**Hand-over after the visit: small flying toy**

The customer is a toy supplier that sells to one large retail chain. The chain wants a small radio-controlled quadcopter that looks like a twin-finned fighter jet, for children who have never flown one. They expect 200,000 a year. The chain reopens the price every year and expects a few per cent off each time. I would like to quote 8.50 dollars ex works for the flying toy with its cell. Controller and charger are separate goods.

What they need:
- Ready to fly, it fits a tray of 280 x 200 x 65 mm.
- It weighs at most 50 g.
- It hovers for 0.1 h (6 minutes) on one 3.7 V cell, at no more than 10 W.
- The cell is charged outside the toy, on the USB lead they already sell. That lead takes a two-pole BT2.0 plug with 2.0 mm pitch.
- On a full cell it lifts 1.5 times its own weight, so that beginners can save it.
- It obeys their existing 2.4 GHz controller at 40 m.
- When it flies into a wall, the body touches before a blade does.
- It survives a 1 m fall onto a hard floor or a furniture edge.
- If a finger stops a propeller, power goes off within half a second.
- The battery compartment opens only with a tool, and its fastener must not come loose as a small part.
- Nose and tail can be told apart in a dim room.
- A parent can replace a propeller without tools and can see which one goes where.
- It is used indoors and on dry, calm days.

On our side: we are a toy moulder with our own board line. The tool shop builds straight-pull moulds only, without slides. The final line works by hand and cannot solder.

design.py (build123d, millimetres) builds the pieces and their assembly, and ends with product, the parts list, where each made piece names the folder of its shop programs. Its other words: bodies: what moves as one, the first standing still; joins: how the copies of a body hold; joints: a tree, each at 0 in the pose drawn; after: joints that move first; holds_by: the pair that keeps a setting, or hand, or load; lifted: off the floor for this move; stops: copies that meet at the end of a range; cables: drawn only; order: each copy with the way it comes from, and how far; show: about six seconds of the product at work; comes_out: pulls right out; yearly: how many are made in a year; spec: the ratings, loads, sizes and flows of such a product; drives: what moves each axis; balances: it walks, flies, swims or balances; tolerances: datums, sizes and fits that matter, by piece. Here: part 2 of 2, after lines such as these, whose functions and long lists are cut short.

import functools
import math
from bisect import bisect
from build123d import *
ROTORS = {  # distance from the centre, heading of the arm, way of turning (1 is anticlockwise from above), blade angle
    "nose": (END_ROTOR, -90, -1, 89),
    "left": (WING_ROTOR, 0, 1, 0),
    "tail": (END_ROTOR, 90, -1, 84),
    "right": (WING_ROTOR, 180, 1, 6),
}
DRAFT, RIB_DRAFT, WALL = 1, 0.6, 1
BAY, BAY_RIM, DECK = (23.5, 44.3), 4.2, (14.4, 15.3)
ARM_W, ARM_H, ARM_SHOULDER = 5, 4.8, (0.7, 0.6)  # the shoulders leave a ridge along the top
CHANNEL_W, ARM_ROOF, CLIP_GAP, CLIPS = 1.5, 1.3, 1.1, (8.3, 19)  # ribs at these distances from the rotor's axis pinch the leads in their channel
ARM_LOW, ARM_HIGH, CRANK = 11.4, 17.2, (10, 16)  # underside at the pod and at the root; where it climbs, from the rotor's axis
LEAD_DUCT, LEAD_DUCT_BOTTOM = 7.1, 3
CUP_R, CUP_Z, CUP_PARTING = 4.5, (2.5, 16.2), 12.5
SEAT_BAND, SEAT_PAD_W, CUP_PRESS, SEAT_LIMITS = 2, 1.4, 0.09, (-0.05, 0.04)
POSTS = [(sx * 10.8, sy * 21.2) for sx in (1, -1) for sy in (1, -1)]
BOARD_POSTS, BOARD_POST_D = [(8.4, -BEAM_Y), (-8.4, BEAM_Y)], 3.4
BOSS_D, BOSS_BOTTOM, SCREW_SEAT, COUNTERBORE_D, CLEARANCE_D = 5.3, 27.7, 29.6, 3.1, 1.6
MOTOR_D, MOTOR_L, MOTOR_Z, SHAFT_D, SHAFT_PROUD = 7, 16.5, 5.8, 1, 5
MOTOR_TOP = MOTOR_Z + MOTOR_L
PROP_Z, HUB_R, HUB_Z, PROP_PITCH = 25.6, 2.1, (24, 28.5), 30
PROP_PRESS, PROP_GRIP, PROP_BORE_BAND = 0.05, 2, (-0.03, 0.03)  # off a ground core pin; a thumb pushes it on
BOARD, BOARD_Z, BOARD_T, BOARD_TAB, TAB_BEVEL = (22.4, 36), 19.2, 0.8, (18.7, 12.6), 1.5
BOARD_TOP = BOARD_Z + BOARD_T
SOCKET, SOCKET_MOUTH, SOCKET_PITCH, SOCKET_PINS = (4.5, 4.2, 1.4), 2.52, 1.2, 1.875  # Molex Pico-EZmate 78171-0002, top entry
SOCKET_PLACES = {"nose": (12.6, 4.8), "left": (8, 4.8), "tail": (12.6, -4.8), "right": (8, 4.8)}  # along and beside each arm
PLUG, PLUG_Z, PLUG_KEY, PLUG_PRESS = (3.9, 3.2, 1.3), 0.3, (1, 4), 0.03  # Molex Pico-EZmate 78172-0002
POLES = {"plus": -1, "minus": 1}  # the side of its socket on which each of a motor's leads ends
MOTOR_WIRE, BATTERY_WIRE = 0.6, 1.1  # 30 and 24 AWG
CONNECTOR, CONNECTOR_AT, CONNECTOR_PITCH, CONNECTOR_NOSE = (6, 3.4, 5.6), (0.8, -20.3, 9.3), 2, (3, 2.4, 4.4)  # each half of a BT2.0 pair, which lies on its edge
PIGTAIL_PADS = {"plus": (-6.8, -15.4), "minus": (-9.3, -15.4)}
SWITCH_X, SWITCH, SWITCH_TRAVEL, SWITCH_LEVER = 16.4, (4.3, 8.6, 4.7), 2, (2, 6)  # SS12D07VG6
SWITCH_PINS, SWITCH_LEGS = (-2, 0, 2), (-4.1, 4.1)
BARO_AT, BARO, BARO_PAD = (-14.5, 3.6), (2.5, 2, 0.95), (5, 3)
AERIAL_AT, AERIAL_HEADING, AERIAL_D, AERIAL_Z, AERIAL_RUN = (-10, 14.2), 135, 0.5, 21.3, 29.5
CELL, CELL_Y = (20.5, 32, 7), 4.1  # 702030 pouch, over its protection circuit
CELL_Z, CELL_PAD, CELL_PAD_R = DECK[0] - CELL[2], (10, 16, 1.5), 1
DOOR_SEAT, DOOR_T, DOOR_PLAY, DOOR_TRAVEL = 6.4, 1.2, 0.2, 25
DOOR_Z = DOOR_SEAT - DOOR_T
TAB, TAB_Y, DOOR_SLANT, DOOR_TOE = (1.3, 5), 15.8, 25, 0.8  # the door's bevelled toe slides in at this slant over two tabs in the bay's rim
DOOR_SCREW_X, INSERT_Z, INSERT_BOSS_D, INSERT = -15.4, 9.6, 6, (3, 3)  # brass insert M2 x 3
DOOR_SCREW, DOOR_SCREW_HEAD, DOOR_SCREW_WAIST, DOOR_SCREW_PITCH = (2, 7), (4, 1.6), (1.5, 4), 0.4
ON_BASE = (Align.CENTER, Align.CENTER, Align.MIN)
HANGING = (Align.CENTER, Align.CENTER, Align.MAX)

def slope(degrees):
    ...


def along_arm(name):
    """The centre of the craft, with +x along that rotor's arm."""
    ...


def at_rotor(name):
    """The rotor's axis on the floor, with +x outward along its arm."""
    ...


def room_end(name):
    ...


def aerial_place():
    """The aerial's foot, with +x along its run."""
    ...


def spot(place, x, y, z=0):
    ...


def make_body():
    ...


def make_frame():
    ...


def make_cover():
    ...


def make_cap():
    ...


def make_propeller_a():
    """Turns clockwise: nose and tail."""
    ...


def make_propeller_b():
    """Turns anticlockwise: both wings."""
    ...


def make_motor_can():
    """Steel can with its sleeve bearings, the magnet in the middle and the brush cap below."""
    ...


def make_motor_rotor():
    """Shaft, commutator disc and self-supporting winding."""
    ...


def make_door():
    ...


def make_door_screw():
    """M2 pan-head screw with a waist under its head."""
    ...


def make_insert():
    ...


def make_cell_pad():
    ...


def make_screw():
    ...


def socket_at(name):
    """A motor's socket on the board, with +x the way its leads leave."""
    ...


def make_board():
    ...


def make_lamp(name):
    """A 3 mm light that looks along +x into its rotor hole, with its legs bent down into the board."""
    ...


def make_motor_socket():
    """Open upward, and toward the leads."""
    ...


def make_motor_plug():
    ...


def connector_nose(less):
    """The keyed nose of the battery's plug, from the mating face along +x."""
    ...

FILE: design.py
def connector_half(way):
    """A housing from the mating face along x, that way, with two finger grooves on each flat."""
    with BuildPart(mode=Mode.PRIVATE) as housing:
        with Locations((way * CONNECTOR[0] / 2, 0)):
            Box(*CONNECTOR)
        with Locations(*[(way * (CONNECTOR[0] - x), s * CONNECTOR[1] / 2) for x in (1, 2.2) for s in (1, -1)]):
            Cylinder(0.3, CONNECTOR[2], mode=Mode.SUBTRACT)
    return housing.part


def make_battery_socket():
    """On the board's pigtail."""
    housing, mouth = connector_half(1), connector_nose(PLUG_PRESS)
    with BuildPart() as socket:
        add(housing)
        add(mouth, mode=Mode.SUBTRACT)
    return socket.part


def make_battery_plug():
    """On the cell's lead."""
    housing, key = connector_half(-1), connector_nose(0)
    with BuildPart() as plug:
        add([housing, key])
    return plug.part


def make_cell():
    with BuildPart() as cell:
        Box(*CELL, align=ON_BASE)
        fillet(cell.edges().filter_by(Axis.Y), 1.5)
    return cell.part


def make_switch():
    """Hangs under the board's tab by three pins and two legs, in a window of the left wing root."""
    with BuildPart() as case:
        Box(*SWITCH, align=HANGING)
        with Locations((0, 0, -1.5)):
            Box(3.3, 5 + SWITCH_TRAVEL, 2.7, align=HANGING, mode=Mode.SUBTRACT)
            Box(SWITCH_LEVER[0] + 0.1, SWITCH_LEVER[0] + 0.2 + SWITCH_TRAVEL, SWITCH[2], align=HANGING, mode=Mode.SUBTRACT)
        for places, width in ((SWITCH_PINS, 0.6), (SWITCH_LEGS, 1.3)):
            with Locations(*[(0, y) for y in places]):
                Box(width, 0.35, BOARD_T + 0.7, align=ON_BASE)
    return case.part


def make_switch_slider():
    with BuildPart() as slider:
        with Locations((0, 0, -1.55)):
            Box(3.2, 5, 2.6, align=HANGING)
            Box(SWITCH_LEVER[0], SWITCH_LEVER[0], SWITCH[2] + SWITCH_LEVER[1] - 1.55, align=HANGING)
    return slider.part


def make_barometer():
    with BuildPart() as chip:
        Box(*BARO, align=ON_BASE)
    return chip.part


def make_baro_pad():
    with BuildPart() as pad:
        Cylinder(BARO_PAD[0] / 2, BARO_PAD[1], align=ON_BASE)
    return pad.part


def make_aerial():
    """A quarter wave of stiff wire that leaves the board's edge through a notch in the tub and lies in a slot of the foam, clear of all copper."""
    with BuildPart() as aerial:
        with BuildLine(Plane.XZ) as path:
            FilletPolyline((0, BOARD_Z - 0.8), (0, AERIAL_Z), (AERIAL_RUN, AERIAL_Z), radius=1)
        with BuildSketch(Plane.XY.offset(BOARD_Z - 0.8)):
            Circle(AERIAL_D / 2)
        sweep(path=path.line)
    return aerial.part


def motor_lead(name, pole):
    """One of a motor's leads: out of the can's bottom, up the duct, along the channel and across to its plug."""
    place, y, (along, beside) = at_rotor(name), POLES[pole] * MOTOR_WIRE / 2, SOCKET_PLACES[name]
    under_roof, duct_x = ARM_H - ARM_ROOF - MOTOR_WIRE, -(CUP_R + LEAD_DUCT) / 2 + 0.2
    low, high, plug_z = ARM_LOW + under_roof, ARM_HIGH + under_roof + 0.2, BOARD_TOP + PLUG_Z + PLUG[2] / 2
    plug_x, wall_x = along + SOCKET_MOUTH - ROTORS[name][0], room_end(name) - ROTORS[name][0]
    down, up, inward = (0, 0, -1), (0, 0, 1), (-1, 0, 0)
    way = [((-1.2, y, MOTOR_Z), down), ((duct_x / 2 - 0.6, y, MOTOR_Z - 2.2), inward), ((duct_x, y, MOTOR_Z), up), ((duct_x, y, low - 2.2), up), ((duct_x - 2.2, y, low), inward),
           ((-sum(CRANK) / 2 + 0.8, y, (low + high) / 2), (CRANK[0] - CRANK[1], 0, high - low)), ((-CRANK[1] - 1.5, y, high), inward), ((wall_x, y, high), inward),
           (((wall_x + plug_x) / 2, beside / 2 + 1.5 * y, plug_z + 0.2), (-0.8, math.copysign(0.6, beside), 0)),
           ((plug_x, beside + POLES[pole] * SOCKET_PITCH / 2, plug_z), inward)]
    return [["frame", spot(place, *p), spot(along_arm(name), *d)] for p, d in way]


def connector_pole(pole):
    """The height of a pole in the stowed connector, with plus on top."""
    return CONNECTOR_AT[2] - POLES[pole] * CONNECTOR_PITCH / 2


def cell_lead(pole):
    """21 mm from the cell's protection circuit round into the plug."""
    z, end, back, y = connector_pole(pole), CELL_Y - CELL[1] / 2, CONNECTOR_AT[0] - CONNECTOR[0], CONNECTOR_AT[1]
    r = (end - BATTERY_WIRE - y) / 2
    way = [((4, end, z), (-0.7, -0.7, 0)), ((0, y + 2 * r, z), (-1, 0, 0)), ((back, y + 2 * r, z), (-1, 0, 0)), ((back - r, y + r, z), (0, -1, 0)), ((back, y, z), (1, 0, 0))]
    return [["frame", *point] for point in way]


def pigtail(pole):
    """About 32 mm from the board through the deck's slot and round into the socket, which can be drawn out 15 mm clear of the bay."""
    z, (x, y), back, r = connector_pole(pole), PIGTAIL_PADS[pole], CONNECTOR_AT[0] + CONNECTOR[0], 3 * BATTERY_WIRE
    bend = CONNECTOR_AT[1]
    way = [((x, y, BOARD_Z), (0, 0, -1)), ((x, y, DECK[0]), (0, 0, -1)), ((0, y, z), (1, 0, 0)), ((back, bend + 2 * r, z), (1, 0, 0)), ((back + r, bend + r, z), (0, -1, 0)), ((back, bend, z), (-1, 0, 0))]
    return [["frame", *point] for point in way]


if __name__ == "__main__":
    cap, can, rotor, screw = make_cap(), make_motor_can(), make_motor_rotor(), make_screw()
    prop_a, prop_b, wing_lamp = make_propeller_a(), make_propeller_b(), make_lamp("left")
    motor_socket, motor_plug = make_motor_socket(), make_motor_plug()
    ends, wings = ("nose", "tail"), ("left", "right")
    hub = {name: Location(at_rotor(name).position, (0, 0, ROTORS[name][3])) for name in ROTORS}
    assembly = Compound(children=[
        Location((0, 0, 0)) * make_body(),  # Body-1
        Location((0, 0, 0)) * make_frame(),  # Frame-1
        Location((0, 0, 0)) * make_cover(),  # Cover-1
        *[Location((*at, SCREW_SEAT)) * screw for at in POSTS],  # Screw
        *[Location((*at, BOARD_TOP)) * screw for at in BOARD_POSTS],  # Screw
        *[at_rotor(name) * cap for name in ROTORS],  # Motor cap
        *[hub[name] * can for name in ends],  # Motor A can
        *[hub[name] * rotor for name in ends],  # Motor A rotor
        *[hub[name] * prop_a for name in ends],  # Propeller A
        *[hub[name] * can for name in wings],  # Motor B can
        *[hub[name] * rotor for name in wings],  # Motor B rotor
        *[hub[name] * prop_b for name in wings],  # Propeller B
        Location((0, 0, BOARD_Z)) * make_board(),  # Flight board-1
        along_arm("nose") * make_lamp("nose"),  # Nose light-1
        along_arm("tail") * make_lamp("tail"),  # Tail light-1
        *[along_arm(name) * wing_lamp for name in wings],  # Wing light
        *[socket_at(name) * motor_socket for name in ROTORS],  # Motor socket
        *[socket_at(name) * motor_plug for name in ROTORS],  # Motor plug
        Location(CONNECTOR_AT) * make_battery_socket(),  # Battery socket-1
        Location(CONNECTOR_AT) * make_battery_plug(),  # Battery plug-1
        Location((SWITCH_X, 0, BOARD_Z)) * make_switch(),  # Switch-1
        Location((SWITCH_X, SWITCH_TRAVEL / 2, BOARD_Z)) * make_switch_slider(),  # Switch slider-1
        Location((*BARO_AT, BOARD_TOP)) * make_barometer(),  # Barometer-1
        Location((*BARO_AT, BOARD_TOP)) * make_baro_pad(),  # Barometer pad-1
        aerial_place() * make_aerial(),  # Aerial-1
        Location((0, CELL_Y, CELL_Z)) * make_cell(),  # Cell-1
        Location((0, 0, 0)) * make_door(),  # Battery door-1
        Location((0, CELL_Y, DOOR_SEAT)) * make_cell_pad(),  # Cell pad-1
        Location((DOOR_SCREW_X, 0, INSERT_Z), (180, 0, 0)) * make_insert(),  # Insert-1
        Location((DOOR_SCREW_X, 0, DOOR_Z), (180, 0, 0)) * make_door_screw(),  # Door screw-1
    ])

DRIVES = {"nose": ("A", 1), "left": ("B", 1), "tail": ("A", 2), "right": ("B", 2)}  # hand and copy number
CANS, SHAFTS, PROPS = ({name: f"{piece.format(hand)}-{n}" for name, (hand, n) in DRIVES.items()} for piece in ("Motor {} can", "Motor {} rotor", "Propeller {}"))
LIGHTS = ["Nose light-1", "Wing light-1", "Tail light-1", "Wing light-2"]
CAPS, SOCKETS, PLUGS = ([f"{piece}-{n}" for n in range(1, 5)] for piece in ("Motor cap", "Motor socket", "Motor plug"))
MOTOR = "coreless brushed motor 716, 3.7 V, 1.4 A under load, 50000 rpm without, {}, with 30 AWG leads"
SLIDE_SWITCH = "slide switch SS12D07VG6, SPDT 30 V 0.3 A, with detent and 6 mm lever"
LEAD_COLOURS = {"A": {"plus": "red", "minus": "blue"}, "B": {"plus": "white", "minus": "black"}, "cell": {"plus": "red", "minus": "black"}}
DOOR_WAY = spot(Rot(0, -DOOR_SLANT, 0), -1, 0)
UNSCREWED = 360 * (DOOR_SCREW_WAIST[1] - DOOR_T) / DOOR_SCREW_PITCH


def spin(*turns):
    return {f"{name} rotor": 360 * t for name, t in zip(ROTORS, turns)}


product = {
    "name": "Foam jet quadcopter",
    "yearly": 200000,
    "balances": True,
    "pieces": {
        "Body": {"folder": "body", "material": "foam", "finish": "#262628 plastic"},
        "Frame": {"folder": "frame", "material": "PP", "finish": "black plastic"},
        "Cover": {"folder": "cover", "material": "PP", "finish": "black plastic"},
        "Motor cap": {"folder": "motor_cap", "material": "PP", "finish": "black plastic"},
        "Propeller A": {"folder": "propeller_a", "material": "PP", "finish": "#33353a plastic"},
        "Propeller B": {"folder": "propeller_b", "material": "PP", "finish": "#33353a plastic"},
        "Battery door": {"folder": "battery_door", "material": "ABS", "finish": "black plastic"},
        "Flight board": {"folder": "flight_board", "material": "FR4", "finish": "green plastic"},
        "Barometer pad": {"folder": "barometer_pad", "material": "foam", "finish": "dark grey foam"},
        "Cell pad": {"folder": "cell_pad", "material": "foam", "finish": "dark grey foam"},
        "Screw": {"bought": "TAPPING 1.4x4", "finish": "blackened steel"},
        "Door screw": {"bought": "captive pan-head screw M2 x 7, cross recess, 3 mm of thread", "material": "steel", "finish": "blackened steel",
                       "threads": [{"male": True, "d": DOOR_SCREW[0], "pitch": DOOR_SCREW_PITCH, "from": [0, 0, -DOOR_SCREW_WAIST[1]], "to": [0, 0, -DOOR_SCREW[1]]}]},
        "Insert": {"bought": "INSERT M2x3", "finish": "brass"},
        "Motor A can": {"bought": MOTOR.format("clockwise"), "material": "steel", "finish": "nickel", "grams": 2.2},
        "Motor A rotor": {"bought": MOTOR.format("clockwise"), "material": "steel", "finish": "steel", "grams": 0.6},
        "Motor B can": {"bought": MOTOR.format("anticlockwise"), "material": "steel", "finish": "nickel", "grams": 2.2},
        "Motor B rotor": {"bought": MOTOR.format("anticlockwise"), "material": "steel", "finish": "steel", "grams": 0.6},
        "Nose light": {"bought": "green LED lamp, 3 mm, 20 mA, formed legs", "finish": "#20c840 plastic", "grams": 0.12},
        "Tail light": {"bought": "red LED lamp, 3 mm, 20 mA, formed legs", "finish": "#e02020 plastic", "grams": 0.12},
        "Wing light": {"bought": "blue LED lamp, 3 mm, 20 mA, formed legs", "finish": "#2070f0 plastic", "grams": 0.12},
        "Motor socket": {"bought": "Molex Pico-EZmate 78171-0002 socket, 2 poles, 2.5 A", "material": "PA6", "finish": "black plastic", "grams": 0.04},
        "Motor plug": {"bought": "Molex Pico-EZmate 78172-0002 plug, 2 poles, 2.5 A", "material": "PA6", "finish": "black plastic", "grams": 0.03},
        "Battery socket": {"bought": "BT2.0 socket on a 24 AWG pigtail, 2 poles, 9 A", "material": "PA6", "finish": "white plastic", "grams": 0.4},
        "Battery plug": {"bought": "BT2.0 plug, 2 poles, 9 A", "material": "PA6", "finish": "white plastic", "grams": 0.2},
        "Switch": {"bought": SLIDE_SWITCH, "material": "steel", "finish": "steel", "grams": 0.4},
        "Switch slider": {"bought": SLIDE_SWITCH, "material": "PA6", "finish": "black plastic", "grams": 0.08},
        "Barometer": {"bought": "BMP280 pressure sensor chip", "finish": "steel", "grams": 0.01},
        "Aerial": {"bought": "2.4 GHz wire aerial, 31 mm", "material": "copper", "finish": "copper", "grams": 0.05},
        "Cell": {"bought": "lithium-polymer pouch cell 702030, 3.7 V 350 mAh 25 C, with lead and a protection circuit that trips at 8 A or by its thermistor", "finish": "aluminium", "grams": 9},
    },
    "tolerances": {
        **{f"Propeller {hand}": {"features": [{"at": [0, 0, MOTOR_TOP + SHAFT_PROUD - PROP_GRIP / 2], "d": SHAFT_D - PROP_PRESS, "size": list(PROP_BORE_BAND)}]} for hand in "AB"},
        "Frame": {"features": [{"at": spot(at_rotor(name), 0, 0, MOTOR_Z + SEAT_BAND / 2), "d": round(MOTOR_D - CUP_PRESS + SEAT_BAND * slope(DRAFT), 3), "size": list(SEAT_LIMITS)}
                               for name in ROTORS]},
    },
    "bodies": {
        "frame": ["Frame-1"],
        **{f"{name} propeller": [SHAFTS[name], PROPS[name]] for name in ROTORS},
        "door": ["Battery door-1", "Cell pad-1"],
        "door screw": ["Door screw-1"],
        "slider": ["Switch slider-1"],
    },
    "joins": [
        *[[CANS[name], "Frame-1", "press"] for name in ROTORS],  # the fit centres the can and takes its torque; the cap keeps it in
        *[[PROPS[name], SHAFTS[name], "press"] for name in ROTORS],
        *[[cap, "Frame-1", "snap"] for cap in CAPS],
        *[[part, "Flight board-1", "solder"] for part in (*LIGHTS, *SOCKETS, "Switch-1", "Barometer-1", "Aerial-1")],
        *[[plug, socket, "press"] for plug, socket in zip(PLUGS, SOCKETS)],  # all five plugs hold by their sprung contacts and detents
        ["Battery plug-1", "Battery socket-1", "press"],
        ["Barometer pad-1", "Flight board-1", "glue"],  # by its rim, so that the sensor's vent stays free
        ["Cell pad-1", "Battery door-1", "glue"],  # self-adhesive; squeezed by a third, it holds the cell against the deck
        ["Insert-1", "Frame-1", "press"],
    ],
    "joints": [
        *[{"name": f"{name} rotor", "type": "hinge", "on": "frame", "moves": f"{name} propeller", "at": spot(at_rotor(name), 0, 0, PROP_Z), "axis": [0, 0, ROTORS[name][2]]} for name in ROTORS],
        {"name": "battery door", "type": "slide", "on": "frame", "moves": "door", "at": [0, 0, DOOR_Z], "axis": DOOR_WAY, "range": [0, DOOR_TRAVEL],
         "after": {"door screw": UNSCREWED}, "holds_by": ["Door screw-1", "Insert-1"], "comes_out": True, "lifted": True},
        {"name": "door screw", "type": "screw", "on": "frame", "moves": "door screw", "at": [DOOR_SCREW_X, 0, DOOR_Z], "axis": [0, 0, -1], "pitch": DOOR_SCREW_PITCH,
         "range": [0, UNSCREWED], "comes_out": True, "lifted": True},  # once out of the insert, it leaves with the door
        {"name": "power switch", "type": "slide", "on": "frame", "moves": "slider", "at": [SWITCH_X, 0, BOARD_Z - 2], "axis": [0, -1, 0], "range": [0, SWITCH_TRAVEL],
         "holds_by": ["Switch slider-1", "Switch-1"]},
    ],
    "stops": [
        {"joint": "battery door", "at": 0, "between": ["Battery door-1", "Frame-1"]},
        {"joint": "door screw", "at": 0, "between": ["Door screw-1", "Battery door-1"]},
        {"joint": "power switch", "at": 0, "between": ["Switch slider-1", "Switch-1"]},
        {"joint": "power switch", "at": SWITCH_TRAVEL, "between": ["Switch slider-1", "Switch-1"]},
    ],
    "drives": [{"joint": f"{name} rotor", "by": [CANS[name], SHAFTS[name]], "rated": 0.0006, "peak": 0.0009, "speed": 33700 * 6, "brake": False} for name in ROTORS],
    # VBAT: the cell, 3.7 V, 2.6 A in hover (nearly 7 minutes) and 5.7 A at most, by its lead, the 9 A connector and the pigtail to J1 and the board's plane.
    # Motors: red or white on VBAT, blue or black on the drain, by J2 to J5; AO3400A switches Q1 to Q4 (5.7 A each) drive them by PWM, D1 to D4 freewheel.
    # Current: all of it returns through shunt R15, which U1 reads every millisecond, while the pulses of all four motors are on. The duty rises so gently that a motor starts within its plug's 2.5 A.
    # Stall: a blocked rotor would draw 4.3 A; 1 A more than the four duties call for, for 0.1 s, takes all gates low, before its winding is about 10 K warmer.
    # This limit is for full duty and falls in step with the lowest of the four duties; it doesn't count for the first 0.3 s of a start.
    # VSW: VBAT through the slide switch SW1, 0.07 A, for the regulator and the four lights (D5 to D8, switched by Q5); no motor current passes it.
    # +3V0: regulator U5, 3.0 V, 0.03 A, for controller U1, radio U2 with its aerial, gyro U3 and barometer U4, all on the board.
    # Stop: the radio's stop command or the switch takes all four gates low; a lost link lands the craft. There are no brakes or encoders.
    # The cell is charged outside the craft, on the USB lead that is sold with it.
    "cables": [
        *[{"d": MOTOR_WIRE, "finish": f"{LEAD_COLOURS[DRIVES[name][0]][pole]} plastic", "through": motor_lead(name, pole)} for name in ROTORS for pole in POLES],
        *[{"d": BATTERY_WIRE, "finish": f"{LEAD_COLOURS['cell'][pole]} plastic", "through": lead(pole)} for lead in (cell_lead, pigtail) for pole in POLES],
    ],
    "order": [
        {"put": ["Frame-1"]},
        {"put": ["Insert-1"], "from": [0, 0, -1], "travel": 10},
        *[{"put": [CANS[name], SHAFTS[name]], "from": [0, 0, 1], "travel": 25} for name in ROTORS],
        {"put": CAPS, "from": [0, 0, 1], "travel": 20},
        {"group": "board", "steps": [
            {"put": ["Flight board-1"]},
            {"put": ["Barometer-1", *SOCKETS], "from": [0, 0, 1], "travel": 10},
            {"put": ["Switch-1", "Switch slider-1"], "from": [0, 0, -1], "travel": 10},
            {"put": [*LIGHTS, "Aerial-1"], "from": [0, 0, 1], "travel": 10},
            {"put": ["Barometer pad-1"], "from": [0, 0, 1], "travel": 10}]},
        {"put": ["@board"], "from": [0, 0, 1], "travel": 25},
        {"put": ["Screw-5", "Screw-6"], "from": [0, 0, 1], "travel": 15},
        {"put": PLUGS, "from": [0, 0, 1], "travel": 15},
        {"group": "connector", "steps": [{"put": ["Battery socket-1"]}, {"put": ["Battery plug-1"], "from": [-1, 0, 0], "travel": 5}]},  # mated outside the bay, on its leads
        {"put": ["@connector"], "from": [0, 0, -1], "travel": 12},
        {"put": ["Cell-1"], "from": [0, 0, -1], "travel": 12},
        {"group": "door", "steps": [{"put": ["Battery door-1"]}, {"put": ["Cell pad-1"], "from": [0, 0, 1], "travel": 10}]},
        {"put": ["@door"], "from": DOOR_WAY, "travel": DOOR_TRAVEL},
        {"put": ["Door screw-1"], "from": [0, 0, -1], "travel": 10},
        {"put": ["Body-1"], "from": [0, 0, 1], "travel": 40},
        {"put": ["Cover-1"], "from": [0, 0, 1], "travel": 10},
        {"put": [f"Screw-{n}" for n in range(1, 5)], "from": [0, 0, 1], "travel": 15},
        {"put": list(PROPS.values()), "from": [0, 0, 1], "travel": 15},
    ],
    "show": [
        {"move": {"power switch": SWITCH_TRAVEL}, "seconds": 0.3},
        {"light": True, "seconds": 0.4},
        {"move": spin(1, 1, 1, 1), "seconds": 0.8},  # idle
        {"move": spin(5, 5, 5, 5), "seconds": 1.5, "steady": True},  # climb
        {"move": spin(7, 8, 9, 8), "seconds": 1, "steady": True},  # pitch forward
        {"move": spin(10, 12, 12, 10), "seconds": 1, "steady": True},  # roll
        {"move": spin(14, 14, 16, 12), "seconds": 1, "steady": True},  # yaw
    ],
    "spec": {"size": [180, 250, 56], "grams": 42, "volts": 3.7, "watts": 10, "run_hours": 0.1,
             "loads": [{"on": "Frame-1", "newtons": knock, "way": [0, 0, 1], "at": spot(at_rotor(name), CUP_R - 0.5, 2, CUP_Z[0])} for name, knock in (("tail", 20), ("left", 15))]},
}
